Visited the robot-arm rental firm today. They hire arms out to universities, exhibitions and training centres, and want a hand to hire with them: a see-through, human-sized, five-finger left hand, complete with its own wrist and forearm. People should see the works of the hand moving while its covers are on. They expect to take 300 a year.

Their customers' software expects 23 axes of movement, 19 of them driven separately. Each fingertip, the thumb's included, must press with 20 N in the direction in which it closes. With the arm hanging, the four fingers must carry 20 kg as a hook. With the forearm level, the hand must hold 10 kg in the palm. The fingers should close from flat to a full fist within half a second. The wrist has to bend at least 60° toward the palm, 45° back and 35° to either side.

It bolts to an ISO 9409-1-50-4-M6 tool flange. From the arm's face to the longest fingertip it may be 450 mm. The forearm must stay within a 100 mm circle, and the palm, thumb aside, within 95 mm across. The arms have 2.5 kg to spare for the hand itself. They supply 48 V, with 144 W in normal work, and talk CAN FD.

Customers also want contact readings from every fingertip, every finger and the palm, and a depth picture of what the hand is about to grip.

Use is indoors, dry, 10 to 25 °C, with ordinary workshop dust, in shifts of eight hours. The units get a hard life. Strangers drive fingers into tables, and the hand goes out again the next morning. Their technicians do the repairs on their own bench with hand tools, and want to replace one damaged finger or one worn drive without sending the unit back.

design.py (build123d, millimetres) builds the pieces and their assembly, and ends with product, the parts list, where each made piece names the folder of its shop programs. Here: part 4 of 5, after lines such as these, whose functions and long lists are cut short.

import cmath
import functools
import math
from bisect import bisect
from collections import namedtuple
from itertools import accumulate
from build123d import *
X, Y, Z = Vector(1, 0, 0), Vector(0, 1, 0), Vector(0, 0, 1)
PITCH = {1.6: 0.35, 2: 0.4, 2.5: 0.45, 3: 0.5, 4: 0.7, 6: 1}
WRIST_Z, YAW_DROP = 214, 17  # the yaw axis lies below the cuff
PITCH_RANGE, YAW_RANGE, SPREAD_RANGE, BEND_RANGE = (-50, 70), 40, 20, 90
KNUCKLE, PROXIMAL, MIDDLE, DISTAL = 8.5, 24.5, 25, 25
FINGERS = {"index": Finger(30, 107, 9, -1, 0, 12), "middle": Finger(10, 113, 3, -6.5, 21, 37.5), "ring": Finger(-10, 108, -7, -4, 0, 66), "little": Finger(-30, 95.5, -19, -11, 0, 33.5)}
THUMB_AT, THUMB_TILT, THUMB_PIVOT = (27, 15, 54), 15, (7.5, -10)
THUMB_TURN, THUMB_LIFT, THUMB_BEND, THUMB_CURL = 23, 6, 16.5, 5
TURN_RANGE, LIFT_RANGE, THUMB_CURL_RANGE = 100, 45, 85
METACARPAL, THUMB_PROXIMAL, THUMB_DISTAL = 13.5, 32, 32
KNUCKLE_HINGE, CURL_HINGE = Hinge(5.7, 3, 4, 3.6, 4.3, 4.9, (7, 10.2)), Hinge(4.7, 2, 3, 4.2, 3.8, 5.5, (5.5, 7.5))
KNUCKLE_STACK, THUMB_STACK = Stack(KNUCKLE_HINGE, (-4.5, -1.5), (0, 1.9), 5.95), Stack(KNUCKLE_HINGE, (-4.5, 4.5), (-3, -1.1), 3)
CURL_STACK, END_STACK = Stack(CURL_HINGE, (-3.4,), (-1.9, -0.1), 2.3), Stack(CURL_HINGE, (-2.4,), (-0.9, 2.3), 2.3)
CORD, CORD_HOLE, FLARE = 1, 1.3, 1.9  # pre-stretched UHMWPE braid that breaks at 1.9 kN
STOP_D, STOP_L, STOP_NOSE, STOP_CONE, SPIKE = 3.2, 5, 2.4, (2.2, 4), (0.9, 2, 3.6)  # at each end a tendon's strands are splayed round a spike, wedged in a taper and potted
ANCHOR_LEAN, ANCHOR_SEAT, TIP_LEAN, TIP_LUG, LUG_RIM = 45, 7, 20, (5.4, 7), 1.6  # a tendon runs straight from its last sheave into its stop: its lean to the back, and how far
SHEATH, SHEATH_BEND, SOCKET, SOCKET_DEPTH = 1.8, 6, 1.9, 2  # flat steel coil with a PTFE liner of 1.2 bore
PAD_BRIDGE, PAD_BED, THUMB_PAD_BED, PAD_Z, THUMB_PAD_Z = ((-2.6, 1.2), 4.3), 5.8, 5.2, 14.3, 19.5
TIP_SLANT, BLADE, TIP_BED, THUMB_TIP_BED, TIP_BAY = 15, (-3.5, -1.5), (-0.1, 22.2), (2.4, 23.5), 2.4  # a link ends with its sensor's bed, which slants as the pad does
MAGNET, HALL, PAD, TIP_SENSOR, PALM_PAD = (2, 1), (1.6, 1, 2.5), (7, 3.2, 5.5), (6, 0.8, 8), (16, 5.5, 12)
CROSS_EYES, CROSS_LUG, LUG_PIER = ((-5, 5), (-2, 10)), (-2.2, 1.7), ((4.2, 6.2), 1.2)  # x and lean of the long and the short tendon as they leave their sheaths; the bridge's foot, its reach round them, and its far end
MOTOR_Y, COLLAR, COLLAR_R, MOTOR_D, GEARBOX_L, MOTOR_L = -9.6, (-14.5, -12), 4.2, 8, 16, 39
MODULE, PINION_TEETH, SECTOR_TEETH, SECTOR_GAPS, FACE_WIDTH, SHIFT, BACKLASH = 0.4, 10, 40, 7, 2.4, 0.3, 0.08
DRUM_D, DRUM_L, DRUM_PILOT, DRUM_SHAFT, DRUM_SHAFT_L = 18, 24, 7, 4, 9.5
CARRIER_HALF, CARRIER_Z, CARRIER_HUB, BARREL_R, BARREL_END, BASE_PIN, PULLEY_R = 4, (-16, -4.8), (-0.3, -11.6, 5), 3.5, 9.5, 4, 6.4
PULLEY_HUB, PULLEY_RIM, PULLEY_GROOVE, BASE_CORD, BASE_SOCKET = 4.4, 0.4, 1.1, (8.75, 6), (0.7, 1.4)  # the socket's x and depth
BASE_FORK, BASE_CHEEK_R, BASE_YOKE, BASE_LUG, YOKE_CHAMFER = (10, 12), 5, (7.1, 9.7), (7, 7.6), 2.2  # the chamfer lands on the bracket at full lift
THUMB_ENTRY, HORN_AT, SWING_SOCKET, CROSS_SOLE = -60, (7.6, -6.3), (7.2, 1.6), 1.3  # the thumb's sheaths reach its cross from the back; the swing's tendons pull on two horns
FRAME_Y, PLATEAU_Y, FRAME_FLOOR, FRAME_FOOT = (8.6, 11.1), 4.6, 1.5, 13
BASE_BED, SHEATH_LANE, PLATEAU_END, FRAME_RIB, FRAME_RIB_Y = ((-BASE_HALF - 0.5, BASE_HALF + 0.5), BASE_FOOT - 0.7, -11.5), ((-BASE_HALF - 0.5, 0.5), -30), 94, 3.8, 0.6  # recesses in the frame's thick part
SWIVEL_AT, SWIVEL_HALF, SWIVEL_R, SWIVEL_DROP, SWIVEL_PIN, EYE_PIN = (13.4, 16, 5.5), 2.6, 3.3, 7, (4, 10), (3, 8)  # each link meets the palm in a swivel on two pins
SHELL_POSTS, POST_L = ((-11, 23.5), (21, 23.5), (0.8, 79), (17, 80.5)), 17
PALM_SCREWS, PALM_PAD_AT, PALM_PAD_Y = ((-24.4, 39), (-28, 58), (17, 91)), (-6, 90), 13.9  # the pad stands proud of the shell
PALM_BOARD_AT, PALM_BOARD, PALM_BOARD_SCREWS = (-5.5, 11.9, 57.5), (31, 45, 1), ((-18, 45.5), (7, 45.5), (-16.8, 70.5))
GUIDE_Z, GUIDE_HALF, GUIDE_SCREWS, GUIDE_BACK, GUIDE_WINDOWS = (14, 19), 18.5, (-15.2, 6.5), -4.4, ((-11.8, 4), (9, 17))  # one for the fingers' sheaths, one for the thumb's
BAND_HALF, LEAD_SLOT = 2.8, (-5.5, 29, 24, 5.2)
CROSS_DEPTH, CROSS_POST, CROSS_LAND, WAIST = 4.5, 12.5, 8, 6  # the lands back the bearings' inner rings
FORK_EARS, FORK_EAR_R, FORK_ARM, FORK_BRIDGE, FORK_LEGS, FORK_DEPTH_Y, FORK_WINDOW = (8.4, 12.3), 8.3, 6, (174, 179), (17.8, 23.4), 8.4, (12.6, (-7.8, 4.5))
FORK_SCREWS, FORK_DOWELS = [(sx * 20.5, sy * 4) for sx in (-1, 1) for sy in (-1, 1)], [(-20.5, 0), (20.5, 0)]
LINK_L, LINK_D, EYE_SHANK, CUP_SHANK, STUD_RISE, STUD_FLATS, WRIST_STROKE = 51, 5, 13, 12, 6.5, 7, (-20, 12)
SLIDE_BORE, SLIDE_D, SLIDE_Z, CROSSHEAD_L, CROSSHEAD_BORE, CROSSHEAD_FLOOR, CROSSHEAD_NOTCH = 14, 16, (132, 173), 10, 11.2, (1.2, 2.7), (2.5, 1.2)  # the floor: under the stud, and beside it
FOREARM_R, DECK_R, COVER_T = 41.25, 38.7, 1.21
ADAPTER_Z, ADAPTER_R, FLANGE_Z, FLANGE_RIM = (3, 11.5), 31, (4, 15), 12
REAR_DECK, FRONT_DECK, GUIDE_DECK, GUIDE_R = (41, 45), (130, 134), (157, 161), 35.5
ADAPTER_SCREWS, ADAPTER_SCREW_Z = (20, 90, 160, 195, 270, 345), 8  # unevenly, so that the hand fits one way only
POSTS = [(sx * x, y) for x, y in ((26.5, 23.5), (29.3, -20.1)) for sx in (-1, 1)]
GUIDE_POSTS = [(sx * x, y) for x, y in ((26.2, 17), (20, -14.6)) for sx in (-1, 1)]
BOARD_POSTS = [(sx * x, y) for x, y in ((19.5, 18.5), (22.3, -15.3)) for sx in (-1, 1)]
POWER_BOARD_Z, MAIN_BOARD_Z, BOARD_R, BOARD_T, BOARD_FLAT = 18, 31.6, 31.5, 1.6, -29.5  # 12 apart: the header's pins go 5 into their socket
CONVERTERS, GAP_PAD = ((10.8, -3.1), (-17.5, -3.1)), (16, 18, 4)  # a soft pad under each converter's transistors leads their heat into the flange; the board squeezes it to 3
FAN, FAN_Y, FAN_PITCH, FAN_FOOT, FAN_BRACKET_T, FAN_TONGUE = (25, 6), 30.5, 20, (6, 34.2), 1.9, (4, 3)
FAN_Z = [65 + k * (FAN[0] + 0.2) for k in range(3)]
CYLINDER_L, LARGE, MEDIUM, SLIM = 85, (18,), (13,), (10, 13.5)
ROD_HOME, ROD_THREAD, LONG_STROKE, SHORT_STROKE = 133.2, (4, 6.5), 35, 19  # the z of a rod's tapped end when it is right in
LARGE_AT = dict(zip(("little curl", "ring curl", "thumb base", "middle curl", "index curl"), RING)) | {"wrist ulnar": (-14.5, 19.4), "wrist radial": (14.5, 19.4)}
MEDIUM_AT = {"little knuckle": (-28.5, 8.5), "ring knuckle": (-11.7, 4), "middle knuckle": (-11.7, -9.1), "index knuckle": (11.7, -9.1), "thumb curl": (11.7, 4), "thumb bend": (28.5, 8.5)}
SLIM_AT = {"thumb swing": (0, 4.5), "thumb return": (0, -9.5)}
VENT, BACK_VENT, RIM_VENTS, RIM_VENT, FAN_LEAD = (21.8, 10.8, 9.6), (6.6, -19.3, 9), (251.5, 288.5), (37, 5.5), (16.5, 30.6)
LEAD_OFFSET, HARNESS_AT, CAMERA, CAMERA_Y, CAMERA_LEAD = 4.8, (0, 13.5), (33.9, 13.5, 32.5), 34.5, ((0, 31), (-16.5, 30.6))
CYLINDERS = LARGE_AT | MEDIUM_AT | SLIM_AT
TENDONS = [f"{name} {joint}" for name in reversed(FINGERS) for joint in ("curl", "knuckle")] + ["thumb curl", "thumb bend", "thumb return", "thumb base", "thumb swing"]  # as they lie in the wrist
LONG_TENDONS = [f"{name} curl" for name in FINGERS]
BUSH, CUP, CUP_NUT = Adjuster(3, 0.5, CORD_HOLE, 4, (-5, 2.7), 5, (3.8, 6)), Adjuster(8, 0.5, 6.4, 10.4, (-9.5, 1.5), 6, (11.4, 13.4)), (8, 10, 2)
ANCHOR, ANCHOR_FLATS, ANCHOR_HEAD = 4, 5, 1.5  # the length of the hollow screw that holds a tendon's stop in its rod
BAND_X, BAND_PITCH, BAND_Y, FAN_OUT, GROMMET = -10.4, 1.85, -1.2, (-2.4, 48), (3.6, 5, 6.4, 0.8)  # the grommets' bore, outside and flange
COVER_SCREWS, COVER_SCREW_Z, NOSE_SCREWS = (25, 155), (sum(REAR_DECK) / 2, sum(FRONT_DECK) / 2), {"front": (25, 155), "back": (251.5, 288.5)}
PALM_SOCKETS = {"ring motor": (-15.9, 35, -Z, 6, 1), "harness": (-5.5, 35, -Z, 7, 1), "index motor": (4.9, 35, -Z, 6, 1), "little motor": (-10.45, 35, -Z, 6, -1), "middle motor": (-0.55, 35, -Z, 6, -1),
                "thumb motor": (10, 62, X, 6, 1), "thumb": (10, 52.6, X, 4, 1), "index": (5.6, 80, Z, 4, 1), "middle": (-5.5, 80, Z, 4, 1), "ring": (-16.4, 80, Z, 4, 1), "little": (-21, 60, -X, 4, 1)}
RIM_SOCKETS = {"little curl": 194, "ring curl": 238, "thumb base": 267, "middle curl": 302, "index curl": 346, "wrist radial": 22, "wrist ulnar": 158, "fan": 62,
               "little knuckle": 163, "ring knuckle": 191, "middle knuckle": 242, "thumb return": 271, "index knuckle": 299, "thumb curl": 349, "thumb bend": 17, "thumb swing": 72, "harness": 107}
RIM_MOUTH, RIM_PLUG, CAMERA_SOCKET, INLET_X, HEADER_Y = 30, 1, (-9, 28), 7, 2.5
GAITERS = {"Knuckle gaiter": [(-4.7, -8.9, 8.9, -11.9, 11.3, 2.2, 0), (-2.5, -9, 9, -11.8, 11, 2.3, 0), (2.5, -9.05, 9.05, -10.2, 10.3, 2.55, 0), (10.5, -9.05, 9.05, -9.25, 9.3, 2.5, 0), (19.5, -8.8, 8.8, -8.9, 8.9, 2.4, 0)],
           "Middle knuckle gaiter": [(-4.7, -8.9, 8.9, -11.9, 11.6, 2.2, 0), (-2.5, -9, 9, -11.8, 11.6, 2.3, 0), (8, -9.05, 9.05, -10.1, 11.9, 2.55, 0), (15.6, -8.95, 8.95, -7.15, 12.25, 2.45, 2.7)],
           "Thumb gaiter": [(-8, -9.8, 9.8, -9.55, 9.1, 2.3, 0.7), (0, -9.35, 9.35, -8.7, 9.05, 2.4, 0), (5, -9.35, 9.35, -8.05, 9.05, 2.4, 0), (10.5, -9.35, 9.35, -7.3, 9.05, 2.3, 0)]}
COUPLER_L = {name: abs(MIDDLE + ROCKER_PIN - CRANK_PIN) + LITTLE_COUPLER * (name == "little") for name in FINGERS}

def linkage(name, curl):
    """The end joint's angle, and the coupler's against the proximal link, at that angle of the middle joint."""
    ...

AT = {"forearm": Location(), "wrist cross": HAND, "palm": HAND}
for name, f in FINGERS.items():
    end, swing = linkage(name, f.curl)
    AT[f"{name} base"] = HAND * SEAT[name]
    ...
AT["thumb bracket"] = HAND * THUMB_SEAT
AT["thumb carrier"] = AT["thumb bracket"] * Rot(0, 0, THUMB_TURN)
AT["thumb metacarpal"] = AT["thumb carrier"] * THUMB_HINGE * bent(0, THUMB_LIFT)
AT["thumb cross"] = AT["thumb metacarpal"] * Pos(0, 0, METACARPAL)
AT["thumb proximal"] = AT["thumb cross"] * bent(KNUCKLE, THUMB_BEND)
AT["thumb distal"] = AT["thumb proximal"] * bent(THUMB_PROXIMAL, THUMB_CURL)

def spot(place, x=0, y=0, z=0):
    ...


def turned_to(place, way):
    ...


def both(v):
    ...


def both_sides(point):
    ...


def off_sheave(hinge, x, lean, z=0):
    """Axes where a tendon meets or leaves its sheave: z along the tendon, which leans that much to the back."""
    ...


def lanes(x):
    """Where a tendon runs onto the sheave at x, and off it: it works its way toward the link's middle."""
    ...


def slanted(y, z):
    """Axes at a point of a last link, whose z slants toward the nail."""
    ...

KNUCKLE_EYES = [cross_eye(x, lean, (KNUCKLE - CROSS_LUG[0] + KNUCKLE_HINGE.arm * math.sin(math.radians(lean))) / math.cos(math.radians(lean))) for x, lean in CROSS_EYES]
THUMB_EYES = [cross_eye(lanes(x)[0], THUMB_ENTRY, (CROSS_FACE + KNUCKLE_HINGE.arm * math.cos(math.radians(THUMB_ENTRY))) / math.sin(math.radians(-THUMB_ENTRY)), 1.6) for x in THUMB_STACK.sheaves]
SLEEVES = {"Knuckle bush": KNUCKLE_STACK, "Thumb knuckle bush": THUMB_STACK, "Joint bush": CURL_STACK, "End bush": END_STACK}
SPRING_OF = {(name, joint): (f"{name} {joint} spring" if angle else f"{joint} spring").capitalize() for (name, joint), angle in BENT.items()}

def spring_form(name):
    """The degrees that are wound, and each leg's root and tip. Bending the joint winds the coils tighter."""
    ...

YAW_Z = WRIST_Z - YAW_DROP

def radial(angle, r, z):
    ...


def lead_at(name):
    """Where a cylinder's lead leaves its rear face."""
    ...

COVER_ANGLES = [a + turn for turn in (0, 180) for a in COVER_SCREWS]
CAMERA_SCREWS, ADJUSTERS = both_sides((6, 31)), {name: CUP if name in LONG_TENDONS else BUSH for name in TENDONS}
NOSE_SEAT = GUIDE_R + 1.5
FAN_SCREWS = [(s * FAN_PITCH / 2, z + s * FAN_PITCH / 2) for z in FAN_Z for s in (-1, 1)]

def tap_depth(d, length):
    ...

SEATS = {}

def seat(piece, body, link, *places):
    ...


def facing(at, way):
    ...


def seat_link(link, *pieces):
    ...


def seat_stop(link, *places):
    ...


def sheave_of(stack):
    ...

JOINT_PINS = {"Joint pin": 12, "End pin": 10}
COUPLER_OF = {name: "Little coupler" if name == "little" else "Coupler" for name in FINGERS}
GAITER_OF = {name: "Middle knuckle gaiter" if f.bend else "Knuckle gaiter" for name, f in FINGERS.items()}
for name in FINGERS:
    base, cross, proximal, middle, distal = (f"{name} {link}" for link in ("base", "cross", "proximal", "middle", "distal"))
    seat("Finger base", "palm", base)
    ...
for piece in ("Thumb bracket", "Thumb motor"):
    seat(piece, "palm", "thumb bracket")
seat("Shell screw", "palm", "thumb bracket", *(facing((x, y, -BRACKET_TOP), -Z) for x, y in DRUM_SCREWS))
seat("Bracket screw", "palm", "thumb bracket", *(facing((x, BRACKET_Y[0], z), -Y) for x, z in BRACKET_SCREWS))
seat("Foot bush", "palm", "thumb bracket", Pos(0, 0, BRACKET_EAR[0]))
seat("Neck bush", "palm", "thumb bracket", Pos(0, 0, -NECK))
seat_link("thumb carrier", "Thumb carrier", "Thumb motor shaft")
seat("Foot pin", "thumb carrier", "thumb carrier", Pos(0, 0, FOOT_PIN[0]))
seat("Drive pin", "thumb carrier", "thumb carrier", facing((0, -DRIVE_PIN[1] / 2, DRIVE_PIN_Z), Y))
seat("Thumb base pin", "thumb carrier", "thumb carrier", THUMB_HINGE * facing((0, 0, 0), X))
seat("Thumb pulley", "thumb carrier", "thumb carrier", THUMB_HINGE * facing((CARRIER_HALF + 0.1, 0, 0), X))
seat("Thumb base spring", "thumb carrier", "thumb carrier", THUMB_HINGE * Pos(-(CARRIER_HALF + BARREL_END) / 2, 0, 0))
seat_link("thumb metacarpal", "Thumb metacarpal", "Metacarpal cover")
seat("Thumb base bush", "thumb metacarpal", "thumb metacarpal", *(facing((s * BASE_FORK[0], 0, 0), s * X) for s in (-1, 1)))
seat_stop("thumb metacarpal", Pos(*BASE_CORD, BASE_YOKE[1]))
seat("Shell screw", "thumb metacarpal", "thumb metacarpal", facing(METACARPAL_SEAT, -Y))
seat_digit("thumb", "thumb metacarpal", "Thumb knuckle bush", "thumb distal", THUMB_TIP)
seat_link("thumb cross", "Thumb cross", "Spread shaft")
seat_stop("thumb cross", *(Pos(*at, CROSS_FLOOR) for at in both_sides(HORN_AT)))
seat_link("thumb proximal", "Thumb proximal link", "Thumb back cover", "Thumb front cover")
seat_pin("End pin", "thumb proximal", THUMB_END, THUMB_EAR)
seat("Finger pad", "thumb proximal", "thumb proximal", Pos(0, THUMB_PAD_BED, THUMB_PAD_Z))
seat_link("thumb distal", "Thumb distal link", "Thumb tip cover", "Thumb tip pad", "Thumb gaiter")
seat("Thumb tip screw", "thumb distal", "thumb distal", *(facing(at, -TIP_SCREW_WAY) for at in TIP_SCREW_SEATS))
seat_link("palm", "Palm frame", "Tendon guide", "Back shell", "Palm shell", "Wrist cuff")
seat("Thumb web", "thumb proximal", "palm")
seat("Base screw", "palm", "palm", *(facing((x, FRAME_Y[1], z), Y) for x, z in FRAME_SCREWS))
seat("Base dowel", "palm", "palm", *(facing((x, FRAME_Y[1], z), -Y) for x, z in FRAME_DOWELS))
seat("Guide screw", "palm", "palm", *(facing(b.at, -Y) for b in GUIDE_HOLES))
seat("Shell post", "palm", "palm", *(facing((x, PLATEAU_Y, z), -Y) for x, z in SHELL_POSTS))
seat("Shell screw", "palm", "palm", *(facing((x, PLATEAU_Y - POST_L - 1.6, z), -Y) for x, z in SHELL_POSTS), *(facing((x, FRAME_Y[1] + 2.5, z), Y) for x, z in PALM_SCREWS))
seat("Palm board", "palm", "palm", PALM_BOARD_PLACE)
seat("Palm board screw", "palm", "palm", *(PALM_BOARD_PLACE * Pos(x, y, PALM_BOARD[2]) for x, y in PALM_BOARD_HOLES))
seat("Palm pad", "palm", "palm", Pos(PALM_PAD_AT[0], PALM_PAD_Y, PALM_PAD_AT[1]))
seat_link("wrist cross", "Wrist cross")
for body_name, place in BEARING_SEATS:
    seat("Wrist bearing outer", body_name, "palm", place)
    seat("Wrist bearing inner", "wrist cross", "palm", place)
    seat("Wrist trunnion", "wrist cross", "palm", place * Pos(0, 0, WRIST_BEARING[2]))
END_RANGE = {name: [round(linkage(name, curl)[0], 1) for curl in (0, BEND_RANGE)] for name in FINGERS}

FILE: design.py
KNUCKLE_PULL, JOINT_PULL, LIFT_PULL, SWING_PULL = map(math.radians, (KNUCKLE_HINGE.arm, CURL_HINGE.arm, PULLEY_R, HORN_AT[0]))
CURL_PULL = JOINT_PULL * (1 + END_RANGE["index"][1] / BEND_RANGE)
# The joints that each tendon crosses outside its sheath, its own first: travel a degree, angle as drawn, and whole range
CROSSED = {"thumb base": [(LIFT_PULL, THUMB_LIFT + LIFT_RANGE, 2 * LIFT_RANGE)], "thumb swing": [(SWING_PULL, SPREAD_RANGE, 2 * SPREAD_RANGE)], "thumb return": [(-SWING_PULL, SPREAD_RANGE, 2 * SPREAD_RANGE)],
           "thumb bend": [(KNUCKLE_PULL, THUMB_BEND, BEND_RANGE)], "thumb curl": [(JOINT_PULL, THUMB_CURL, THUMB_CURL_RANGE), (KNUCKLE_PULL, THUMB_BEND, BEND_RANGE)]}
for name, f in FINGERS.items():
    CROSSED[f"{name} knuckle"] = [(KNUCKLE_PULL, f.bend, BEND_RANGE)]
    CROSSED[f"{name} curl"] = [(CURL_PULL, f.curl, BEND_RANGE), *CROSSED[f"{name} knuckle"]]
# Each rod's travel from the drawn pose, in and out. A fist takes 23 of the large cylinder's 35 and 9 of the medium one's 19; the adjuster brings that travel to the middle of the stroke
ROD_RANGE = {name: sorted(round(sum(round(pull, 3) * (angle - end * whole) for pull, angle, whole in joints), 3) for end in (0, 1)) for name, joints in CROSSED.items()}
END_Z = {name: ROD_HOME + ((LONG_STROKE if name in LONG_TENDONS else SHORT_STROKE) - sum(ends)) / 2 for name, ends in ROD_RANGE.items()}
CYLINDER_OF = {name: f"{'Slim' if name in SLIM_AT else 'Medium' if name in MEDIUM_AT else 'Large' if name in LONG_TENDONS else name.split()[0].capitalize()} cylinder" for name in CYLINDERS}
BALLS = {}
for name, (x, y) in CYLINDERS.items():
    AT[f"{name} rod"] = Location()
    piece, link = CYLINDER_OF[name], f"{name} rod"
    seat(piece, "forearm", link, Pos(x, y, REAR_DECK[1]))
    seat("Cylinder screw", "forearm", link, facing((x, y, REAR_DECK[0]), -Z))
    if name in TENDONS:
        for moving in (f"{piece} rod", "Anchor screw"):
            seat(moving, link, link, Pos(x, y, END_Z[name]))
        seat_stop(link, facing((x, y, END_Z[name] - ANCHOR), -Z))
        barrel, lock, z = ("Tendon cup", "Cup nut", GUIDE_DECK[0] - CUP_NUT[2]) if name in LONG_TENDONS else ("Tendon bush", "Bush nut", GUIDE_DECK[1])
        seat(barrel, "forearm", link, Pos(x, y, GUIDE_DECK[1]))
        seat(lock, "forearm", link, Pos(x, y, z))
        continue
    upper = Vector(math.copysign(SWIVEL_AT[0], x), SWIVEL_AT[1], WRIST_Z + SWIVEL_AT[2])
    drop = SWIVEL_DROP + math.sqrt(LINK_L**2 - (upper.X - x) ** 2)
    AT[f"{name} swivel"] = Pos(upper) * Rot(math.degrees(math.asin((y - upper.Y) / drop)), 0, 0)
    AT[f"{name} link"] = AT[f"{name} swivel"] * Pos(0, 0, -SWIVEL_DROP) * Rot(0, math.degrees(math.asin((upper.X - x) / LINK_L)), 0)
    BALLS[name] = spot(AT[f"{name} link"], 0, 0, -LINK_L)
    for moving in ("Wrist cylinder rod", "Crosshead"):
        seat(moving, link, link, Pos(BALLS[name] - Z * (STUD_RISE + CROSSHEAD_FLOOR[0])))
    seat("Crosshead guide", "forearm", link, Pos(x, y, SLIDE_Z[0]))
    seat("Link stud", link, link, Pos(BALLS[name]))
    seat("Swivel pin", "palm", link, facing(upper, X * x) * Pos(0, 0, -SWIVEL_PIN[1] / 2))
    seat_link(f"{name} swivel", "Link swivel")
    link = f"{name} link"
    for piece, place in (("Link cup", Pos(0, 0, -LINK_L)), ("Wrist link rod", Pos(0, 0, CUP_SHANK - LINK_L)), ("Link eye", Location()), ("Eye pin", facing(Y * -EYE_PIN[1] / 2, Y))):
        seat(piece, link, link, place)

seat_link("forearm", "Arm adapter", "Flange", "Rear deck", "Front deck", "Guide deck", "Wrist fork", "Forearm front cover", "Nose front", "Nose back", "Fan bracket")
for piece, places in {
    "Forearm back cover": [Rot(0, 0, 180)], "Thermal pad": [Pos(*at, FLANGE_Z[1] + GAP_PAD[2] / 2) for at in CONVERTERS], "Power board": [Pos(0, 0, POWER_BOARD_Z)], "Main board": [Pos(0, 0, MAIN_BOARD_Z)], "Fan": [facing((0, FAN_Y, z), Y) for z in FAN_Z], "Wrist camera": [Pos(0, CAMERA_Y, GUIDE_DECK[1])],
    "Bay post": [Pos(x, y, FLANGE_Z[1]) * Rot(0, 0, math.degrees(math.atan2(y, x))) for x, y in POSTS], "Long post": [Pos(x, y, REAR_DECK[1]) * Rot(0, 0, math.degrees(math.atan2(y, x))) for x, y in POSTS],
    "Adapter screw": [facing(*radial(a, FOREARM_R, ADAPTER_SCREW_Z)) for a in ADAPTER_SCREWS], "Fork dowel": [Pos(x, y, GUIDE_DECK[0]) for x, y in FORK_DOWELS],
    "Flange screw": [facing((x, y, FLANGE_Z[0]), -Z) for x, y in POSTS], "Guide post": [Pos(x, y, FRONT_DECK[1]) for x, y in GUIDE_POSTS], "Guide post screw": [facing((x, y, FRONT_DECK[0]), -Z) for x, y in GUIDE_POSTS],
    "Deck screw": [Pos(x, y, FRONT_DECK[1]) for x, y in POSTS] + [Pos(x, y, GUIDE_DECK[1]) for x, y in GUIDE_POSTS] + [facing((x, y, GUIDE_DECK[0]), -Z) for x, y in FORK_SCREWS],
    "Board spacer": [Pos(x, y, FLANGE_Z[1]) for x, y in BOARD_POSTS], "Board post": [Pos(x, y, POWER_BOARD_Z + BOARD_T) for x, y in BOARD_POSTS], "Board screw": [Pos(x, y, MAIN_BOARD_Z + BOARD_T) for x, y in BOARD_POSTS],
    "Board header": [Pos(0, HEADER_Y, POWER_BOARD_Z + BOARD_T)], "Board socket": [Pos(0, HEADER_Y, MAIN_BOARD_Z)],
    "Fan foot screw": [facing((x, y, REAR_DECK[0]), -Z) for x, y in both_sides(FAN_FOOT)], "Fan screw": [facing((x, FAN_Y + FAN[1], z), Y) for x, z in FAN_SCREWS],
    "Grommet": [facing((*at, z), side * Z) for z, side, camera in ((REAR_DECK[0], -1, 1), (FRONT_DECK[1], 1, 1), (GUIDE_DECK[0], -1, 0)) for at in (HARNESS_AT, CAMERA_LEAD[camera])],
    "Camera screw": [facing((x, y, GUIDE_DECK[0]), -Z) for x, y in CAMERA_SCREWS],
    "Forearm screw": [facing(*radial(a, DECK_R + COVER_T, z)) for a in COVER_ANGLES for z in COVER_SCREW_Z] + [facing(*radial(a, NOSE_SEAT, sum(GUIDE_DECK) / 2)) for side in NOSE_SCREWS.values() for a in side],
}.items():
    seat(piece, "forearm", "forearm", *places)


def copies(piece, shape):
    return [place * shape for *_, place in SEATS[piece]]


def named(piece, link=None):
    """The names of a piece's copies, all or those on one link."""
    return [f"{piece}-{k + 1}" for k, (_, on, _) in enumerate(SEATS[piece]) if link in (None, on)]


def one(piece, link=None):
    return named(piece, link)[0]


def seat_of(name):
    piece, _, number = name.rpartition("-")
    return SEATS[piece][int(number) - 1]


def xyz(v):
    return [round(c, 4) for c in v]


# ---- Joints
JOINTS, LOOPS, COUPLES, DRIVES, SPRING_ENDS = [], [], [], [], []


def hinge(name, on, moves, way, limits=None, pose=0, link=None, **more):
    place = AT[link or moves]
    JOINTS.append({"name": name, "type": "hinge", "on": on, "moves": moves, "at": xyz(spot(place)), "axis": xyz(turned_to(place, way))} | ({"range": [a - pose for a in limits]} if limits else {}) | more)


def drive(joint, fixed, moving, rated, peak, speed, **more):
    DRIVES.append({"joint": joint, "by": [fixed, moving], "rated": rated, "peak": peak, "speed": speed, "brake": False} | more)


def tendon_rod(name, joint):
    """A cylinder's rod moves with its joint."""
    JOINTS.append({"name": f"{name} rod", "type": "slide", "on": "forearm", "moves": f"{name} rod", "at": [*CYLINDERS[name], END_Z[name]], "axis": [0, 0, 1], "range": ROD_RANGE[name]})
    COUPLES.append({"follows": f"{name} rod", "drive": joint, "ratio": -round(CROSSED[name][0][0], 3), "cable": True})


def tendon_drive(name, rated, peak, speed, **more):
    piece = CYLINDER_OF[name]
    tendon_rod(name, name)
    drive(name, one(piece, f"{name} rod"), one(f"{piece} rod", f"{name} rod"), rated, peak, speed, **more)

def spring_ends(piece, first, second):
    (_, fixed), (_, moving) = spring_form(piece)[1]
    for name in named(piece, first):
        place = seat_of(name)[2]
        SPRING_ENDS.append({"copy": name, "from": [first, xyz(spot(place, *fixed))], "to": [second, xyz(spot(place, *moving))]})


# At a friction of 0.08 a finger's sheath passes three quarters of the pull and a thumb's two thirds; each sheave that a tendon runs over passes 0.95. The sheaves keep the arms even. Less the springs, in N m:
#   knuckle, by its own tendon alone: 450 N x 0.75 x 5.7 mm = 1.9, and 2.37 at the cylinder's peak    curl: 360 N x 0.75 x 0.9 x 9 mm = 2.1
#   thumb base: 700 N x 0.67 x 6.4 mm = 2.9    swing: 200 N x 0.67 x 7.1 mm = 0.95    bend: 450 N x 0.67 x 5.7 mm = 1.69, peak 2.11    curl: 450 N x 0.67 x 0.95 x 4.7 mm = 1.3
#   thumb turn: 2 mN m x 640 x 0.65 = 0.83, and 1.25 for seconds; 22000 rpm / 640 = 206 degrees a second
# The controller holds each cylinder's force to the peaks by its sensor. A grip, 60 degrees in each finger joint, takes 0.25 s. The gear motors find their zero against their joints' ends.
# The two wrist cylinders give 1400 N on arms of 13.4 in yaw and 16.3 in pitch. Pitch has its peak from -25 to 52 degrees, and holds 12 N m or more at its ends.
# Each wrist axis has its whole range while the other is near its middle; together they sweep an oval
hinge("wrist yaw", "forearm", "wrist cross", Y, both(YAW_RANGE), at=[0, 0, YAW_Z])
hinge("wrist pitch", "wrist cross", "palm", -X, PITCH_RANGE)
for (name, ball), joint, other in zip(BALLS.items(), ("wrist yaw", "wrist pitch"), ("wrist pitch", "wrist yaw")):
    JOINTS.append({"name": f"{name} rod", "type": "slide", "on": "forearm", "moves": f"{name} rod", "at": xyz(ball), "axis": [0, 0, 1], "range": list(WRIST_STROKE)})
    hinge(f"{name} swivel", "palm", f"{name} swivel", X)
    hinge(f"{name} link", f"{name} swivel", f"{name} link", Y)
    LOOPS.append({"between": [f"{name} link", f"{name} rod"], "type": "ball", "at": xyz(ball), "axis": [0, 0, 1]})
    drive(joint, one("Wrist cylinder", f"{name} rod"), one("Wrist cylinder rod", f"{name} rod"), *((11, 16.5, 170) if "yaw" in joint else (12, 18, 144)), **{"with": other})
for name, f in FINGERS.items():
    pinion, cross, proximal, middle, distal, coupler = (f"{name} {link}" for link in ("pinion", "cross", "proximal", "middle", "distal", "coupler"))
    hinge(f"{name} spread", "palm", cross, Y, both(SPREAD_RANGE), f.spread)
    hinge(pinion, "palm", pinion, Z)
    hinge(f"{name} knuckle", cross, proximal, -X, (0, BEND_RANGE), f.bend)
    hinge(f"{name} curl", proximal, middle, -X, (0, BEND_RANGE), f.curl)
    hinge(f"{name} end", middle, distal, -X, [angle + more for angle, more in zip(END_RANGE[name], both(0.1))], linkage(name, f.curl)[0])
    hinge(coupler, proximal, coupler, -X)
    LOOPS.append({"between": [coupler, distal], "at": xyz(spot(AT[coupler], 0, 0, COUPLER_L[name])), "axis": xyz(turned_to(AT[coupler], X))})
    COUPLES.append({"follows": pinion, "drive": f"{name} spread", "ratio": SECTOR_TEETH / PINION_TEETH, "between": [one("Spread pinion", pinion), one("Spread sector", cross)]})
    drive(f"{name} spread", one("Spread motor", f"{name} base"), one("Spread motor shaft", pinion), 0.2, 0.35, 120)
    tendon_drive(f"{name} knuckle", 1.7, 2.2, 218, **{"with": f"{name} curl"})  # both tendons pull on it
    tendon_drive(f"{name} curl", 1.0, 1.5, 450, **{"with": f"{name} knuckle"})
    spring_ends(SPRING_OF[name, "knuckle"], cross, proximal)
    spring_ends(SPRING_OF[name, "curl"], proximal, middle)
hinge("thumb turn", "palm", "thumb carrier", Z, (0, TURN_RANGE), THUMB_TURN)
hinge("thumb base", "thumb carrier", "thumb metacarpal", -X, both(LIFT_RANGE), THUMB_LIFT)
hinge("thumb swing", "thumb metacarpal", "thumb cross", Y, both(SPREAD_RANGE))
hinge("thumb bend", "thumb cross", "thumb proximal", -X, (0, BEND_RANGE), THUMB_BEND)
hinge("thumb curl", "thumb proximal", "thumb distal", -X, (0, THUMB_CURL_RANGE), THUMB_CURL)
drive("thumb turn", one("Thumb motor"), one("Thumb motor shaft"), 0.8, 1.2, 200)
tendon_drive("thumb base", 1.9, 2.4, 360)
tendon_drive("thumb swing", 0.5, 0.69, 175)
tendon_rod("thumb return", "thumb swing")  # its like, which swings the thumb the other way
tendon_drive("thumb bend", 1.4, 1.8, 218, **{"with": "thumb curl"})
tendon_drive("thumb curl", 0.7, 0.9, 300, **{"with": "thumb bend"})
spring_ends("Thumb base spring", "thumb carrier", "thumb metacarpal")
spring_ends("Thumb knuckle spring", "thumb cross", "thumb proximal")
spring_ends("Thumb curl spring", "thumb proximal", "thumb distal")

# ---- Joins
# Screws in metal, the motors' noses and the link rods go in with medium threadlocker. Covers, pads, gaiters, web and cuff are bonded with a silicone that peels, and come off for service.
JOINS = [[spike, stop, "glue"] for spike, stop in zip(named("Tendon spike"), named("Tendon stop"))]


def join(how, piece, link, other, other_link=None):
    JOINS.extend([name, one(other, other_link or link), how] for name in named(piece, link))


for name in (*FINGERS, "thumb"):
    base, pinion, cross, proximal, middle, distal = (f"{name} {link}" for link in ("base", "pinion", "cross", "proximal", "middle", "distal"))
    if name in FINGERS:
        join("press", "Spread bush", cross, "Finger base", base)
        join("glue", GAITER_OF[name], cross, "Proximal back cover", proximal)
        holders = {cross: "Knuckle cross", proximal: "Proximal link", middle: "Middle link", distal: "Distal link", base: "Finger base", pinion: "Spread motor shaft"}
        covers = {proximal: "Proximal back cover", middle: "Middle back cover", distal: "Fingertip cover"}
    else:
        join("press", "Spread bush", cross, "Thumb metacarpal", "thumb metacarpal")
        holders, covers = {cross: "Thumb cross", proximal: "Thumb proximal link", distal: "Thumb distal link"}, {proximal: "Thumb back cover", distal: "Thumb tip cover"}
    for how, table, pieces in (("press", holders, (*SLEEVES, "Pinion bush")),
                               ("glue", holders, (*JOINT_PINS, "Knuckle pin", "Crank pin", "Rocker pin", "Joint magnet", "Knuckle sensor", "Curl sensor", "Finger pad", "Fingertip sensor", "Spread pinion")),
                               ("glue", covers, ("Proximal front cover", "Middle front cover", "Fingertip pad", "Thumb front cover", "Thumb tip pad", "Thumb gaiter"))):
        for link, other in table.items():
            for piece in pieces:
                join(how, piece, link, other)
JOINS += [[dowel, base, "glue"] for dowel, base in zip(named("Base dowel"), named("Finger base") + named("Thumb bracket"))]
JOINS += [[grommet, one(deck), "press"] for grommet, deck in zip(named("Grommet"), (f"{name} deck" for name in ("Rear", "Front", "Guide") for _ in range(2)))]
for piece, other in (("Foot bush", "Thumb bracket"), ("Foot pin", "Thumb carrier"), ("Wrist trunnion", "Wrist cross"),
                     ("Thumb base pin", "Thumb carrier"), ("Thumb base bush", "Thumb metacarpal"), ("Neck bush", "Thumb bracket"), ("Drive pin", "Thumb carrier"), ("Drive pin", "Thumb motor shaft"), ("Swivel pin", "Palm frame"), ("Fork dowel", "Wrist fork")):
    join("press", piece, None, other)
for name in BALLS:
    join("press", "Eye pin", f"{name} link", "Link eye")
for inner, outer, trunnion, housing in zip(*map(named, ("Wrist bearing inner", "Wrist bearing outer", "Wrist trunnion")), 2 * named("Palm frame") + 2 * named("Wrist fork")):
    JOINS += [[inner, trunnion, "press"], [outer, housing, "press"]]
for piece, other in (("Crosshead guide", "Guide deck"), ("Palm pad", "Palm frame"), ("Thermal pad", "Flange"), ("Thumb web", "Back shell"), ("Wrist cuff", "Back shell")):
    join("glue", piece, None, other)
join("solder", "Board header", None, "Power board")
join("solder", "Board socket", None, "Main board")


# ---- Order of assembly
def put(piece, link=None, way=1, pick=slice(None), travel=25, also=None, **more):
    """Steps for a piece's copies on a link. way: in the link's axes, or 1 or -1 along each copy's own z; also: the other part of a bought unit."""
    steps = {}
    for name in named(piece, link)[pick]:
        _, on, place = seat_of(name)
        direction = turned_to(place, Z * way) if isinstance(way, int) else turned_to(AT[on], way)
        steps.setdefault(tuple(xyz(direction)), []).extend([name, name.replace(piece, also)] if also else [name])
    return [{"put": names, "from": list(direction), "travel": travel} | more for direction, names in steps.items()]


def group(name, link, way, steps, travel=40):
    return [{"group": name, "steps": steps}, {"put": [f"@{name}"], "from": xyz(turned_to(AT[link], way)), "travel": travel}]


FIRST, SECOND = slice(1), slice(1, 2)


def stop_steps(link, way=1, travel=25):
    """Each stop comes with its spike."""
    return [step for last in put("Tendon stop", link, way, travel=travel) for name in last["put"] for spike in [name.replace("stop", "spike")]
            for step in ({"group": name.lower(), "steps": [{"put": [name]}, {"put": [spike], "from": xyz(turned_to(seat_of(name)[2], Z)), "travel": STOP_L}]}, last | {"put": [f"@{name.lower()}"]})]


def stack_steps(link, bush, spring=()):
    sheave = sheave_of(SLEEVES[bush])
    return put("Joint magnet", link, -1) + put(bush, link) + [*spring] + put(sheave, link, pick=SECOND) + put(sheave, link, pick=FIRST)


def knuckle_steps(name, piece, shaft):
    """A sector goes in with its fan to one side, and then turns down behind the pinion's arch."""
    cross = f"{name} cross"
    way_in = [xyz(turned_to(AT[cross], -Z * 2.7)), xyz(turned_to(AT.get(f"{name} base", AT[cross]), -Z * 25))]
    spindle = put(shaft, cross, -Y, turn={"at": xyz(spot(AT[cross])), "axis": [0, 1, 0], "angle": 110}) if name in FINGERS else put(shaft, cross, Y)
    return group(cross, cross, Z, put(piece, cross) + put("Knuckle sensor", cross, Z)) + spindle + [{"put": named("Set screw", cross), "path": way_in}] + stop_steps(cross)


def proximal_steps(name, bone, bush, inner):
    link = f"{name} proximal"
    steps = put(bone, link) + stack_steps(link, bush, put(SPRING_OF[name, "knuckle"], f"{name} cross", X)) + stop_steps(link) + put("Curl sensor", link, Z)
    return group(link, f"{name} cross", Z, steps + inner + [step for piece in (*JOINT_PINS, "Crank pin") for step in put(piece, link)]) + put("Knuckle pin", f"{name} cross")


def cover_steps(link, back, screw_name, sensor, front):
    way_in = [xyz(turned_to(AT[link], move)) for move in (Y * 9, Y * 20 - Z * 12 * link.endswith("proximal"))]
    return put(back, link, -Y) + put(screw_name, link) + (put(sensor, link, Y) if sensor else []) + [{"put": named(front, link), "path": way_in}]


def finger_steps(name):
    base, pinion, proximal, middle, distal, coupler = (f"{name} {link}" for link in ("base", "pinion", "proximal", "middle", "distal", "coupler"))
    end = put("Distal link", distal) + stack_steps(distal, "End bush") + stop_steps(distal, -X) + put("Rocker pin", distal, -1) + put(COUPLER_OF[name], coupler, X)
    inner = put("Middle link", middle) + stack_steps(middle, "Joint bush", put(SPRING_OF[name, "curl"], proximal, X)) + group(distal, middle, -Y, end) + put("End pin", middle)
    motor = put("Spread motor", base, also="Spread motor shaft") + put("Spread pinion", pinion)
    steps = put("Finger base", base) + put("Pinion bush", base) + put("Spread bush", f"{name} cross") + knuckle_steps(name, "Knuckle cross", "Spread sector") + group(pinion, base, -Z, motor)
    steps += proximal_steps(name, "Proximal link", "Knuckle bush", group(middle, proximal, Z, inner))
    steps += cover_steps(proximal, "Proximal back cover", "Cover screw", "Finger pad", "Proximal front cover") + cover_steps(middle, "Middle back cover", "Cover screw", None, "Middle front cover")
    return group(f"{name} finger", base, -Y, steps + cover_steps(distal, "Fingertip cover", "Cover screw", "Fingertip sensor", "Fingertip pad"), 90)


def thumb_steps():
    bracket, carrier, metacarpal, cross, proximal, distal = (f"thumb {link}" for link in ("bracket", "carrier", "metacarpal", "cross", "proximal", "distal"))
    inner = put("Thumb distal link") + stack_steps(distal, "Joint bush", put("Thumb curl spring", proximal, X)) + stop_steps(distal, -X)
    base = put("Thumb carrier") + put("Thumb pulley") + put("Thumb base spring", None, -Y)
    fork = put("Thumb metacarpal") + put("Thumb base bush") + put("Spread bush", cross) + put("Metacarpal cover") + put("Shell screw", metacarpal) + stop_steps(metacarpal)
    fork += knuckle_steps("thumb", "Thumb cross", "Spread shaft") + proximal_steps("thumb", "Thumb proximal link", "Thumb knuckle bush", group(distal, proximal, Z, inner))
    fork += cover_steps(proximal, "Thumb back cover", "Cover screw", "Finger pad", "Thumb front cover") + cover_steps(distal, "Thumb tip cover", "Thumb tip screw", "Fingertip sensor", "Thumb tip pad")
    steps = put("Thumb bracket") + put("Neck bush") + put("Foot bush", None, -1) + group(carrier, carrier, X, base) + put("Foot pin", None, -1)
    screws = [{"put": [name], "path": [xyz(turned_to(AT[bracket], move)) for move in (-Z * 6.2, side * 25)]} for name, side in zip(named("Shell screw", bracket), (-X, -Y))]
    steps += put("Thumb motor", also="Thumb motor shaft") + screws + put("Drive pin") + group(metacarpal, metacarpal, Z, fork) + put("Thumb base pin")
    return group("thumb", bracket, X, steps, 80) + put("Bracket screw")


def trunnion_steps(pick):
    """Each trunnion comes with its inner ring."""
    return [step for last in put("Wrist trunnion", pick=pick) for name in last["put"] for ring in [name.replace("trunnion", "bearing inner")]
            for step in ({"group": name.lower(), "steps": [{"put": [ring]}, last]}, last | {"put": [f"@{name.lower()}"]})]


def forearm_steps():
    cylinders = [step for name, piece in reversed(CYLINDER_OF.items()) for step in put(piece, f"{name} rod", also=f"{piece} rod", travel=100)]
    rear = put("Rear deck") + put("Grommet", pick=slice(2)) + cylinders + put("Cylinder screw") + put("Long post", travel=100) + put("Bay post", None, -1)
    front = put("Front deck") + put("Grommet", pick=slice(2, 4)) + put("Guide post") + put("Guide post screw")
    yaw = put("Wrist fork") + put("Fork dowel", None, -1) + put("Wrist bearing outer", None, 1, slice(2, 4)) + put("Wrist cross") + trunnion_steps(slice(2, 4))
    bushes = [step for name, a in ADJUSTERS.items() if a is BUSH for step in group(f"{name} adjuster", "forearm", Z, put("Tendon bush", f"{name} rod") + put("Bush nut", f"{name} rod", -1))]
    guide = put("Guide deck") + put("Grommet", pick=slice(4, 6)) + bushes + put("Tendon cup") + put("Cup nut", None, -1) + group("wrist fork", "forearm", Z, yaw) + put("Deck screw", None, 1, slice(8, 12)) + put("Wrist camera") + put("Camera screw")
    rear += group("fan", "forearm", Y, put("Fan bracket") + put("Fan", pick=SECOND) + put("Fan", pick=slice(0, None, 2)) + put("Fan screw")) + put("Fan foot screw")
    anchors = [step for name in TENDONS for step in stop_steps(f"{name} rod", -1) + put("Anchor screw", f"{name} rod")]
    power, main = (group(board.lower(), "forearm", Z, put(board) + put(plug, None, side)) for board, plug, side in (("Power board", "Board header", 1), ("Main board", "Board socket", -1)))
    return (put("Flange") + put("Board spacer") + put("Thermal pad") + power + put("Board post") + main + put("Board screw")
            + group("rear deck", "forearm", Z, rear) + put("Flange screw") + group("front deck", "forearm", Z, front) + put("Deck screw", None, 1, slice(4)) + anchors
            + group("guide deck", "forearm", Z, guide) + put("Crosshead guide", travel=65) + put("Deck screw", None, 1, slice(4, 8)) + put("Crosshead", travel=45))


def hand_steps():
    steps = put("Palm frame") + put("Wrist bearing outer", None, 1, slice(2)) + put("Tendon guide", None, -Y) + put("Guide screw")
    steps += thumb_steps() + [step for name in FINGERS for step in finger_steps(name)] + put("Base dowel", None, -1) + put("Base screw") + put("Shell post")
    return steps + put("Palm board") + put("Palm board screw") + put("Palm pad", None, Y)


def wrist_steps():
    steps = []
    for name in BALLS:
        link = f"{name} link"
        parts = put("Link swivel", f"{name} swivel") + put("Link eye", link, -1) + put("Eye pin", link) + put("Wrist link rod", link, -1) + put("Link cup", link, -1, also="Link stud")
        steps += group(link, "forearm", Z, parts)
    return steps + group("hand", "palm", Z, hand_steps()) + trunnion_steps(slice(2)) + put("Swivel pin")


ORDER = forearm_steps() + wrist_steps() + put("Back shell", None, -Y) + put("Palm shell", None, Y) + put("Shell screw", "palm")
ORDER += [{"put": named(piece), "in_place": "opened"} for piece in (*GAITERS, "Wrist cuff", "Thumb web")]  # all are stretched over the hand
ORDER += [step for piece, way in (("Forearm front cover", Y), ("Forearm back cover", -Y), ("Nose front", Y), ("Nose back", -Y)) for step in put(piece, None, way, travel=50)] + put("Forearm screw")
ORDER += put("Arm adapter", None, -1) + put("Adapter screw")

# ---- Cables
# Supply rails, all from the power board's inlet (48 V, 3 A in normal work and 11 A for seconds with every drive loaded; fused; the host's stop circuit cuts it):
#   24 V, 15 A: the seven large cylinders, 3 A peak each. All their rated torques at once take 11.4 A
#   12 V, 12 A: the six medium cylinders, 2 A peak each, the two slim ones, 1.2 A, and through the harness the palm board's five motor drivers, 1.9 A. All their rated torques at once take 10.5 A
#   The controller holds each rail's sum to its rating.
#   5 V, made on the main board for its controller and the three fans (0.36 A), and on the palm board for its own, the encoders, Hall sensors, touch pads and distance sensor
#   Both rails and the bus reach the main board by a header that mates as the board goes onto its posts. Each cylinder and the harness has a fuse of its own there.
#   The camera's USB lead passes over the power board to the host, which feeds it.
# Each cylinder has its driver, encoder and force sensor inside, and one flat lead (supply, ground, serial line) to its socket at the main board's rim, plugged in from outside.
# Each gear motor has one lead (winding and encoder) to its driver on the palm board. Each digit has one I2C lead from its own channel of a multiplexer, chained through its four sensors.
# Leads are threaded through the decks and the wrist before their contacts go into the plugs.
# A tendon comes with the stop of its digit fitted. With the covers off it is threaded from there round its sheaves and through sheath, adjuster and anchor screw; the second stop is wedged and potted at its mark, outside the forearm.
# With the rod right in and the digit bent, that stop goes into the rod and the screw after it. The adjuster then takes up the slack, and the rod's spare stroke the creep.
CABLES = []


def way(link, *points, on=None):
    return [(on or link, spot(AT[link], *p)) for p in points]


def aimed(link, at, along, on=None):
    """A point where the cable's direction is set."""
    return [(on or link, spot(AT[link], *at), turned_to(AT[link], along).normalized())]


def wrapped(parent, link, hinge, x, arrives, bend, leaves):
    """A whole turn round the sheave at x of a link's joint, from a lean toward its parent's back to one toward its own. Bending the joint unwinds it."""
    (start, end), count = lanes(x), 8
    first, last = arrives + BEND_RANGE + 10, 360 + leaves
    leans = [arrives + bend, *(first + (last - first) * k / count for k in range(count + 1))]
    places = [off_sheave(hinge, start + (end - start) * (lean - leans[0]) / (last - leans[0]), lean) for lean in leans]
    return [point for k, place in enumerate(places) for point in aimed(link, spot(place), turned_to(place, Z), link if k else parent)]


def into_stop(link, k=0):
    """As far as the spike, round which its strands part."""
    place = seat_of(named("Tendon stop", link)[k])[2]
    return [(link, spot(place, z=z), turned_to(place, Z)) for z in (0, STOP_L - SPIKE[2])]


def into_socket(link, mouth, along, depth=SOCKET_DEPTH, on=None):
    return aimed(link, mouth, along, on) + aimed(link, Vector(mouth) + along * depth, along, on)


def cable(d, finish, points):
    ways = [(b[1] - a[1]).normalized() for a, b in zip(points, points[1:])]
    steps = [(b[1] - a[1]).length for a, b in zip(points, points[1:])]
    ways = [ways[0], *((a * q + b * p).normalized() for a, b, p, q in zip(ways, ways[1:], steps, steps[1:])), ways[-1]]
    CABLES.append({"d": d, "finish": finish, "through": [[body_name, xyz(at), xyz([*given, along][0])] for (body_name, at, *given), along in zip(points, ways)]})


def through_wrist(bundle, band):
    """In a bundle over the yaw axis, and in a flat band over the pitch axis and through the guide in the hand."""
    opened = [u + (0.55 if band[0] > GUIDE_WINDOWS[1][0] else 0.75) * (v - u) for u, v in zip(bundle, band)]
    return (aimed("wrist cross", (*bundle, -YAW_DROP - CROSS_DEPTH), Z) + aimed("wrist cross", (*bundle, -YAW_DROP), Z) + way("wrist cross", (*opened, 0))
            + way("palm", (*band, GUIDE_Z[0] + 1)))


def s_bend(start, end):
    """The straight between the two arcs by which a sheath steps aside on its way up the forearm."""
    aside, rise = Vector(end.X - start.X, end.Y - start.Y), end.Z - start.Z
    between = complex(rise, aside.length - 2 * SHEATH_BEND)
    lean = cmath.phase(between) + math.asin(2 * SHEATH_BEND / abs(between))
    along, arc = (aside.normalized() * u + Z * v for u, v in ((math.sin(lean), math.cos(lean)), (1 - math.cos(lean), math.sin(lean))))
    return aimed("forearm", start + arc * SHEATH_BEND, along) + aimed("forearm", end - arc * SHEATH_BEND, along)


def bow(start, bundle):
    """A sheath's slack way toward the wrist: through the fork's bridge, round its rear ear, or over its shoulder."""
    if math.hypot(start.X, start.Y) < FORK_LEGS[0]:
        end = Vector(*bundle, FORK_BRIDGE[1] + 0.75 * math.dist(bundle, (start.X, start.Y)))
        return s_bend(start, end) + aimed("forearm", end, Z)
    if not start.X:
        return aimed("forearm", start + (0.9, 2.2, 4.8), (4, 10, 7)) + aimed("forearm", (FORK_ARM + 1.3, -sum(FORK_EARS) / 2, FORK_BRIDGE[1] + 4), (0, 10, 6))
    shoulder = Vector(start.X, start.Y, GUIDE_DECK[1] + CUP.head[1])
    return aimed("forearm", shoulder, Z) * (shoulder != start) + s_bend(shoulder, Vector(bundle[0] or BAND_PITCH / 2, bundle[1], YAW_Z - CROSS_DEPTH))


BUNDLE = [(column * BAND_PITCH, row * BAND_PITCH) for column in range(-2, 3) for row in (1, 0, -1) if row < 1 or abs(column) == 2] + [(BAND_PITCH, BAND_PITCH)]  # the harness takes the free places
BAND_PLACES = [(BAND_X + BAND_PITCH * k, BAND_Y) for k in range(8)] + [(sum(GUIDE_WINDOWS[1]) / 2 + column, row * BAND_PITCH) for column, row in ((-1, -1), (1, 1), (1, 0), (1, -1), (-1, 1))]


def tendon(name, sheathed, bare, colour="black"):
    """A UHMWPE braid from the stop in its rod to the one in its digit, and its sheath from the guide deck to a socket in the hand."""
    (x, y), k = CYLINDERS[name], TENDONS.index(name)
    top = Vector(x, y, GUIDE_DECK[1] + ADJUSTERS[name].head[1])
    sheath = way("forearm", top - Z * SOCKET_DEPTH) + aimed("forearm", top, Z) + bow(top, BUNDLE[k]) + through_wrist(BUNDLE[k], BAND_PLACES[k]) + sheathed
    cable(CORD, f"{colour} plastic", [into_stop(f"{name} rod")[-1][:2]] + sheath + bare)
    cable(SHEATH, "clear", sheath)


def between_sheaves(length):
    return math.degrees(math.asin((KNUCKLE_HINGE.arm - CURL_HINGE.arm) / length))


for name, f in FINGERS.items():
    base, cross, proximal, middle, distal = (f"{name} {link}" for link in ("base", "cross", "proximal", "middle", "distal"))
    for joint, side, x, (_, lean), (socket, _), lane in zip(("curl", "knuckle"), (-1, 1), KNUCKLE_STACK.sheaves, CROSS_EYES, KNUCKLE_EYES, (-4.3, -2.2)):
        sheathed = way("palm", (SHELL_POSTS[0][0] + 3, BAND_Y - 1.3 * side, SHELL_POSTS[0][1])) if name == "little" else []  # round the shell's post
        sheathed += way("palm", (0.47 * f.x - 1 + 1.15 * side, *FAN_OUT)) + way(base, (lane + 1.7, 0.2, SHEATH_LANE[1] - 4), on="palm") + aimed(base, (lane, 6.9, COLLAR[0] + 1), Z + Y * 0.1, "palm")
        sheathed += into_socket(cross, socket.at, socket.along, socket.depth)
        if joint == "knuckle":
            bare = wrapped(cross, proximal, KNUCKLE_HINGE, x, lean, f.bend, ANCHOR_LEAN) + into_stop(proximal)
        else:
            bare = wrapped(cross, proximal, KNUCKLE_HINGE, x, lean, f.bend, between_sheaves(PROXIMAL)) + wrapped(proximal, middle, CURL_HINGE, *CURL_STACK.sheaves, between_sheaves(PROXIMAL), f.curl, 0)
            bare += wrapped(middle, distal, CURL_HINGE, *END_STACK.sheaves, 0, linkage(name, f.curl)[0], TIP_LEAN) + into_stop(distal)
        tendon(f"{name} {joint}", sheathed, bare)


def thumb_arc(name, middle, *under):
    """From the wrist's guide in one slack arc round the shell's post, and under the thumb's carrier."""
    (x, y), (post, z) = BAND_PLACES[TENDONS.index(name)], SHELL_POSTS[1]
    clear = 0.7 * (GUIDE_WINDOWS[1][1] + 0.3 - x)
    return aimed("palm", (post - clear, y, z + clear), X + Z) + way("palm", middle) + way("thumb metacarpal", *under, on="thumb carrier")


def over_thumb_knuckle(k, leaves):
    """The end of a sheath in the thumb's cross, and its tendon's turn round the sheave there."""
    socket, x = THUMB_EYES[k][0], THUMB_STACK.sheaves[k]
    return aimed("thumb metacarpal", (x, -7.7, 8.5), (0, 0.3, 1)) + into_socket("thumb cross", socket.at, socket.along, socket.depth), wrapped("thumb cross", "thumb proximal", KNUCKLE_HINGE, x, THUMB_ENTRY, THUMB_BEND, leaves)


end, turn = over_thumb_knuckle(0, between_sheaves(THUMB_PROXIMAL))
tendon("thumb curl", thumb_arc("thumb curl", (26, 0.5, 32.5), (-6, -9.4, -7), (-5, -9.4, 0)) + end,
       turn + wrapped("thumb proximal", "thumb distal", CURL_HINGE, *CURL_STACK.sheaves, between_sheaves(THUMB_PROXIMAL), THUMB_CURL, TIP_LEAN) + into_stop("thumb distal"))
end, turn = over_thumb_knuckle(1, ANCHOR_LEAN)
tendon("thumb bend", thumb_arc("thumb bend", (26.5, 3, 31), (-3.4, -10.6, -7.5), (3.2, -9.6, 1)) + end, turn + into_stop("thumb proximal"))
for name, k, arc in (("thumb return", 0, ((27, 1.1, 30.2), (-7.8, -10.6, -6))), ("thumb swing", 1, ((27, 5, 30), (-0.5, -13, -9), (6, -10.2, -1.5)))):
    x = both(SWING_SOCKET[0])[k]
    end = aimed("thumb metacarpal", (x, HORN_AT[1] - 1.2, BASE_YOKE[0] - 4.2), (0, 0.6, 1)) + into_socket("thumb metacarpal", (x, HORN_AT[1], BASE_YOKE[0]), Z, SWING_SOCKET[1])
    tendon(name, thumb_arc(name, *arc) + end, aimed("thumb cross", (*both_sides(HORN_AT)[k], 0), Z) + into_stop("thumb cross", k), "white")
(u, w), y = THUMB_PIVOT, BASE_CORD[0]
tendon("thumb base", thumb_arc("thumb base", (26.6, 3.4, 28)) + aimed("thumb carrier", (-2.5, 1.5, CARRIER_Z[0] - 8.2), (0.45, 1, 0)) + into_socket("thumb carrier", (BASE_SOCKET[0], y, CARRIER_Z[0]), Z, BASE_SOCKET[1]),
       way("thumb carrier", *((u - PULLEY_R * math.cos(k * math.pi / 6), y, w + PULLEY_R * math.sin(k * math.pi / 6)) for k in range(4))) + into_stop("thumb metacarpal"), "white")


def lead(points, d=1):
    cable(d, "light grey plastic", points)


def plug(name, aside=0):
    """Out of a socket on the palm board."""
    x, z, opens, _, side = PALM_SOCKETS[name]
    at = Vector(x + aside, PALM_BOARD_AT[1] + PALM_BOARD[2] / 2 + 2 * side, z)
    return way("palm", at, at + opens * 1.5)


MAIN_TOP, POWER_TOP = MAIN_BOARD_Z + BOARD_T, POWER_BOARD_Z + BOARD_T
UNDER_BOARD = [*LARGE_AT, "fan"]


def to_rim(name, hole):
    """From a hole in the rear deck out over the main board, and in a loop back into a socket at its rim. The loop lets the plug be drawn."""
    under = name in UNDER_BOARD
    level, mouth = REAR_DECK[0] - (3.4 if under else 2), MAIN_BOARD_Z - RIM_PLUG if under else MAIN_TOP + RIM_PLUG
    at, out = radial(RIM_SOCKETS[name], RIM_MOUTH, mouth)
    r = (level - mouth) / 2
    loop = [(at + out * 3 + Z * 2 * r, out), (at + out * (3 + r) + Z * r, -Z), (at + out * 3, -out), (at, -out)][math.hypot(*hole) > RIM_MOUTH:]
    return [point for place, along in [((*hole, REAR_DECK[0]), -Z), *loop] for point in aimed("forearm", place, along)]


for name in CYLINDERS:
    lead(aimed("forearm", (*lead_at(name), REAR_DECK[1]), -Z) + to_rim(name, lead_at(name)), 1.1 if name in LARGE_AT else 0.8)
for colour, side in (("red", -0.6), ("black", 0.6)):
    for k, z in enumerate(FAN_Z):
        lane = (FAN_LEAD[0] - 1.3 * side, FAN_LEAD[1] + 0.7 * k - 0.7)
        cable(0.6, f"{colour} plastic", aimed("forearm", (FAN[0] / 2, FAN_Y + 2, z - 4 - side), X) + aimed("forearm", (*lane, z - 13), -Z) + to_rim("fan", lane))
lead(way("forearm", (*CAMERA_LEAD[0], GUIDE_DECK[1]), (*CAMERA_LEAD[0], GUIDE_DECK[0] - 2), *((*CAMERA_LEAD[1], z) for z in (FRONT_DECK[1] + 4, FRONT_DECK[0], 84, REAR_DECK[1], REAR_DECK[0] - 1)), (CAMERA_SOCKET[0] - 0.5, 35.8, POWER_TOP + 8))
     + aimed("forearm", (CAMERA_SOCKET[0], CAMERA_SOCKET[1] + 2, POWER_TOP + 1.5), -Y) + aimed("forearm", (*CAMERA_SOCKET, POWER_TOP + 1.5), -Y), 2)

lead([(body_name, at, -along) for body_name, at, along in to_rim("harness", HARNESS_AT)[::-1]]
     + way("forearm", *((*HARNESS_AT, z) for z in (REAR_DECK[1], 84, FRONT_DECK[0], GUIDE_DECK[0], GUIDE_DECK[1] + 1)), (-1.5, 8, GUIDE_DECK[1] + 7), (-1, 2.6, FORK_BRIDGE[0] + 1)) + through_wrist((-0.8, 1.8), (0, 1.3))
     + way("palm", (-3, 0.6, 25), (-5.5, 5, LEAD_SLOT[1] - 1), (-5.5, 11, LEAD_SLOT[1] - 0.4)) + plug("harness")[::-1], 2)
for name in FINGERS:
    base, proximal, middle, distal = (f"{name} {link}" for link in ("base", "proximal", "middle", "distal"))
    x, _, _, ways, side = PALM_SOCKETS[f"{name} motor"]
    end = COLLAR[0] - MOTOR_L
    slot = [(x, -3, LEAD_SLOT[1] + 1), (x, 5, LEAD_SLOT[1])] + [(x, 11, LEAD_SLOT[1])] * (side > 0)
    for k in range(ways):  # a ribbon, gathered where it passes the frame
        core, gathered = k - (ways - 1) / 2, -X.rotate(Axis.Y, 360 * k / ways) * 0.6
        lead(way(base, (core, MOTOR_Y, end), (core, MOTOR_Y, end - 6), on="palm") + way("palm", *(gathered + at for at in slot)) + plug(f"{name} motor", core)[::-1], 0.6)
    start = plug(name)
    if name == "middle":  # by way of the palm's pad
        lead(start + way("palm", (PALM_SOCKETS[name][0], PALM_PAD_Y + 1, PALM_PAD_AT[1] - PALM_PAD[2] / 2)))
        start = way("palm", (PALM_PAD_AT[0] + PALM_PAD[0] / 2, PALM_PAD_Y + 0.8, PALM_PAD_AT[1]))
    if name == "ring":  # round the palm's pad
        start += way("palm", *((PALM_PAD_AT[0] - PALM_PAD[0] / 2 - x, FRAME_Y[1] + 0.8, PALM_PAD_AT[1] + z) for x, z in ((1.6, 0), (0.4, 6.8))))
    if name in ("index", "little"):  # down to the frame, under the shell's shoulder and round its boss
        start += way("palm", *((x, FRAME_Y[1] + 1.1, z) for x, z in {"index": ((11, 85), (22, 87)), "little": ((-25.5, 65),)}[name]))
    lead(start + way(base, (2.2, FRAME_Y[1] + 0.6, -8.6), (2.6, FRAME_Y[0] + 2.4, -5.4), on="palm") + way(f"{name} cross", (3, 8.7, 0))
         + way(proximal, (3.2, 6.2, 0), (3.2, 5, KNUCKLE_HINGE.bar[0]), (2.8, PAD_BED - 0.4, PAD_Z - 2)))
    lead(way(proximal, (2.6, PAD_BED - 0.3, PAD_Z + 2), (2.1, 5.3, PROXIMAL - 5)) + way(middle, (1.2, 5.6, 2), (1, 3.8, 9), (1.8, 3.4, 17), (3, 3.4, MIDDLE - 3))
         + way(distal, (3, 2.8, 3), spot(slanted(*TIP_BED), 2.7, TIP_SENSOR[1] / 2, -TIP_SENSOR[2])), 0.8)
for name in (*FINGERS, "thumb"):  # from the two Hall sensors to the touch pad
    length, bed, z, stack = (THUMB_PROXIMAL, THUMB_PAD_BED, THUMB_PAD_Z, THUMB_STACK) if name == "thumb" else (PROXIMAL, PAD_BED, PAD_Z, KNUCKLE_STACK)
    x, floor, lane = stack.tongue[1], length - CURL_HINGE.depth, 3.5 if name == "thumb" else 2.2
    lead(way(f"{name} cross", (x - 0.1, 2, 3.75), (x + 0.7, 2.7, 3), (x + 1.5, 4.6, 3.6)) + way(f"{name} proximal", (x + 0.9, 5.9, 0), (2.2, 4.6, KNUCKLE_HINGE.bar[0]), (lane, bed - 0.8, z - 5.5), (2.3, bed - 0.2, z - 2)), 0.4)
    lead(way(f"{name} proximal", (-0.2, 1.9, floor + 0.3), (0.6, 3.3, floor + 0.35), (2.1, 4.2, floor + 0.2), (2.7, 4.7, floor - 1.2), (3, bed - 0.2, z + 2)), 0.4)
lead(plug("thumb motor") + way("thumb bracket", (-DRUM_D / 2, -0.6, 10.6), on="palm"), 1.2)
lead(plug("thumb") + way("palm", (15, 16, 47), (19, 18, 37), (28, 19.5, 31)) + way("thumb metacarpal", (0, -8.6, -3), (-2.6, -5.8, 3), (-4.2, -5.7, 8)) + way("thumb cross", (-3.8, -6.3, 2))
     + way("thumb proximal", (-2, -6.4, 0), (-4.4, -3.6, 9), (-3.4, 0.5, 14), (-2.7, THUMB_PAD_BED - 0.3, THUMB_PAD_Z - 1)), 0.8)
lead(way("thumb proximal", (3.3, THUMB_PAD_BED - 0.3, THUMB_PAD_Z + 1), (3.7, 4.2, THUMB_PROXIMAL - 5)) + way("thumb distal", (3.7, 4.2, 3), (2.6, 5, 9), spot(slanted(*THUMB_TIP_BED), 2.4, 0.4, -TIP_SENSOR[2])), 0.8)


# ---- Pieces
def made(material, finish, *pieces):
    return {piece: {"folder": piece.lower().replace(" ", "_"), "material": material, "finish": finish} for piece in pieces}


def bought(name, *pieces, **more):
    return {piece: {"bought": name} | more for piece in pieces}


def thread(male, d, start, end, pitch=None):
    return {"male": male, "d": d, "pitch": pitch or PITCH[d], "from": list(start), "to": list(end)}


def cylinder(name, piece, case_grams, rod_grams):
    return bought(name, piece, grams=case_grams, **CASE) | bought(name, f"{piece} rod", grams=rod_grams, threads=TAPPED_ROD, **STEEL)


def post(piece, d, length, stud):
    deep = tap_depth(d, length)
    ends = [thread(False, d, (0, 0, length), (0, 0, length - deep)), thread(bool(stud), d, (0, 0, 0), (0, 0, -stud or deep))]
    return bought(f"hexagon spacer M{d} x {length:g}", piece, material="aluminium 6061-T6" if d == 3 else "brass C360", finish="aluminium" if d == 3 else "nickel", threads=ends)


POST_SIZES = {"Shell post": (2, 3.5, POST_L, 4), "Bay post": (3, 5, REAR_DECK[0] - FLANGE_Z[1], 0), "Long post": (3, 5, CYLINDER_L, 8), "Guide post": (3, 5, GUIDE_DECK[0] - FRONT_DECK[1], 0),
              "Board post": (2.5, 4.5, round(MAIN_BOARD_Z - POWER_TOP), 8)}
LARGE_NAME, WRIST_NAME, THUMB_NAME = (f"roller screw cylinder 18 x 85, {force} N, {stroke} mm stroke, {speed} mm/s, brushless motor 24 V 3 A with driver, encoder and force sensor"
                                      for force, stroke, speed in ((360, LONG_STROKE, 80), (700, LONG_STROKE, 41), (700, SHORT_STROKE, 41)))  # the stronger ones: the same motor on half the lead
MEDIUM_NAME = f"roller screw cylinder 13 x 85, 450 N (560 N peak), {SHORT_STROKE} mm stroke, 25 mm/s, brushless motor 12 V 2 A with driver, encoder and force sensor"
SLIM_NAME = f"roller screw cylinder 10 x 13.5 x 85, 200 N, {SHORT_STROKE} mm stroke, 25 mm/s, brushless motor 12 V 1.2 A with driver, encoder and force sensor"
BALL_NAME = "axial ball joint M4, hardened stud in a swaged cup, 1.5 kN push or pull"
SPREAD_NAME = "coreless DC gear motor 8 x 39, planetary 256:1, 12 V 0.15 A, with encoder and hardened shaft"
DRUM_NAME = "coreless DC gear motor 18 x 24, 2 mN m at 22000 rpm, 640:1 in a planetary and a strain-wave stage, 12 V 0.6 A, with encoder and hardened, cross-drilled shaft"
HALL_NAME, HALL_BODY = "three-axis Hall sensor 2.5 x 1.6 x 1 on flex, 130 mT, I2C", {"grams": 0.01, "material": "PBT-GF30", "finish": "black plastic"}
CASE, TAPPED_ROD = {"finish": "black anodised", "material": "aluminium 6061-T6", "threads": [thread(False, 3, (0, 0, 0), (0, 0, 7))]}, [thread(False, ROD_THREAD[0], (0, 0, 0), (0, 0, -ROD_THREAD[1]))]
STEEL, SHAFT_STEEL = {"material": "stainless steel 304", "finish": "stainless steel"}, {"material": "hardened shaft steel", "finish": "steel"}
PIECES = (
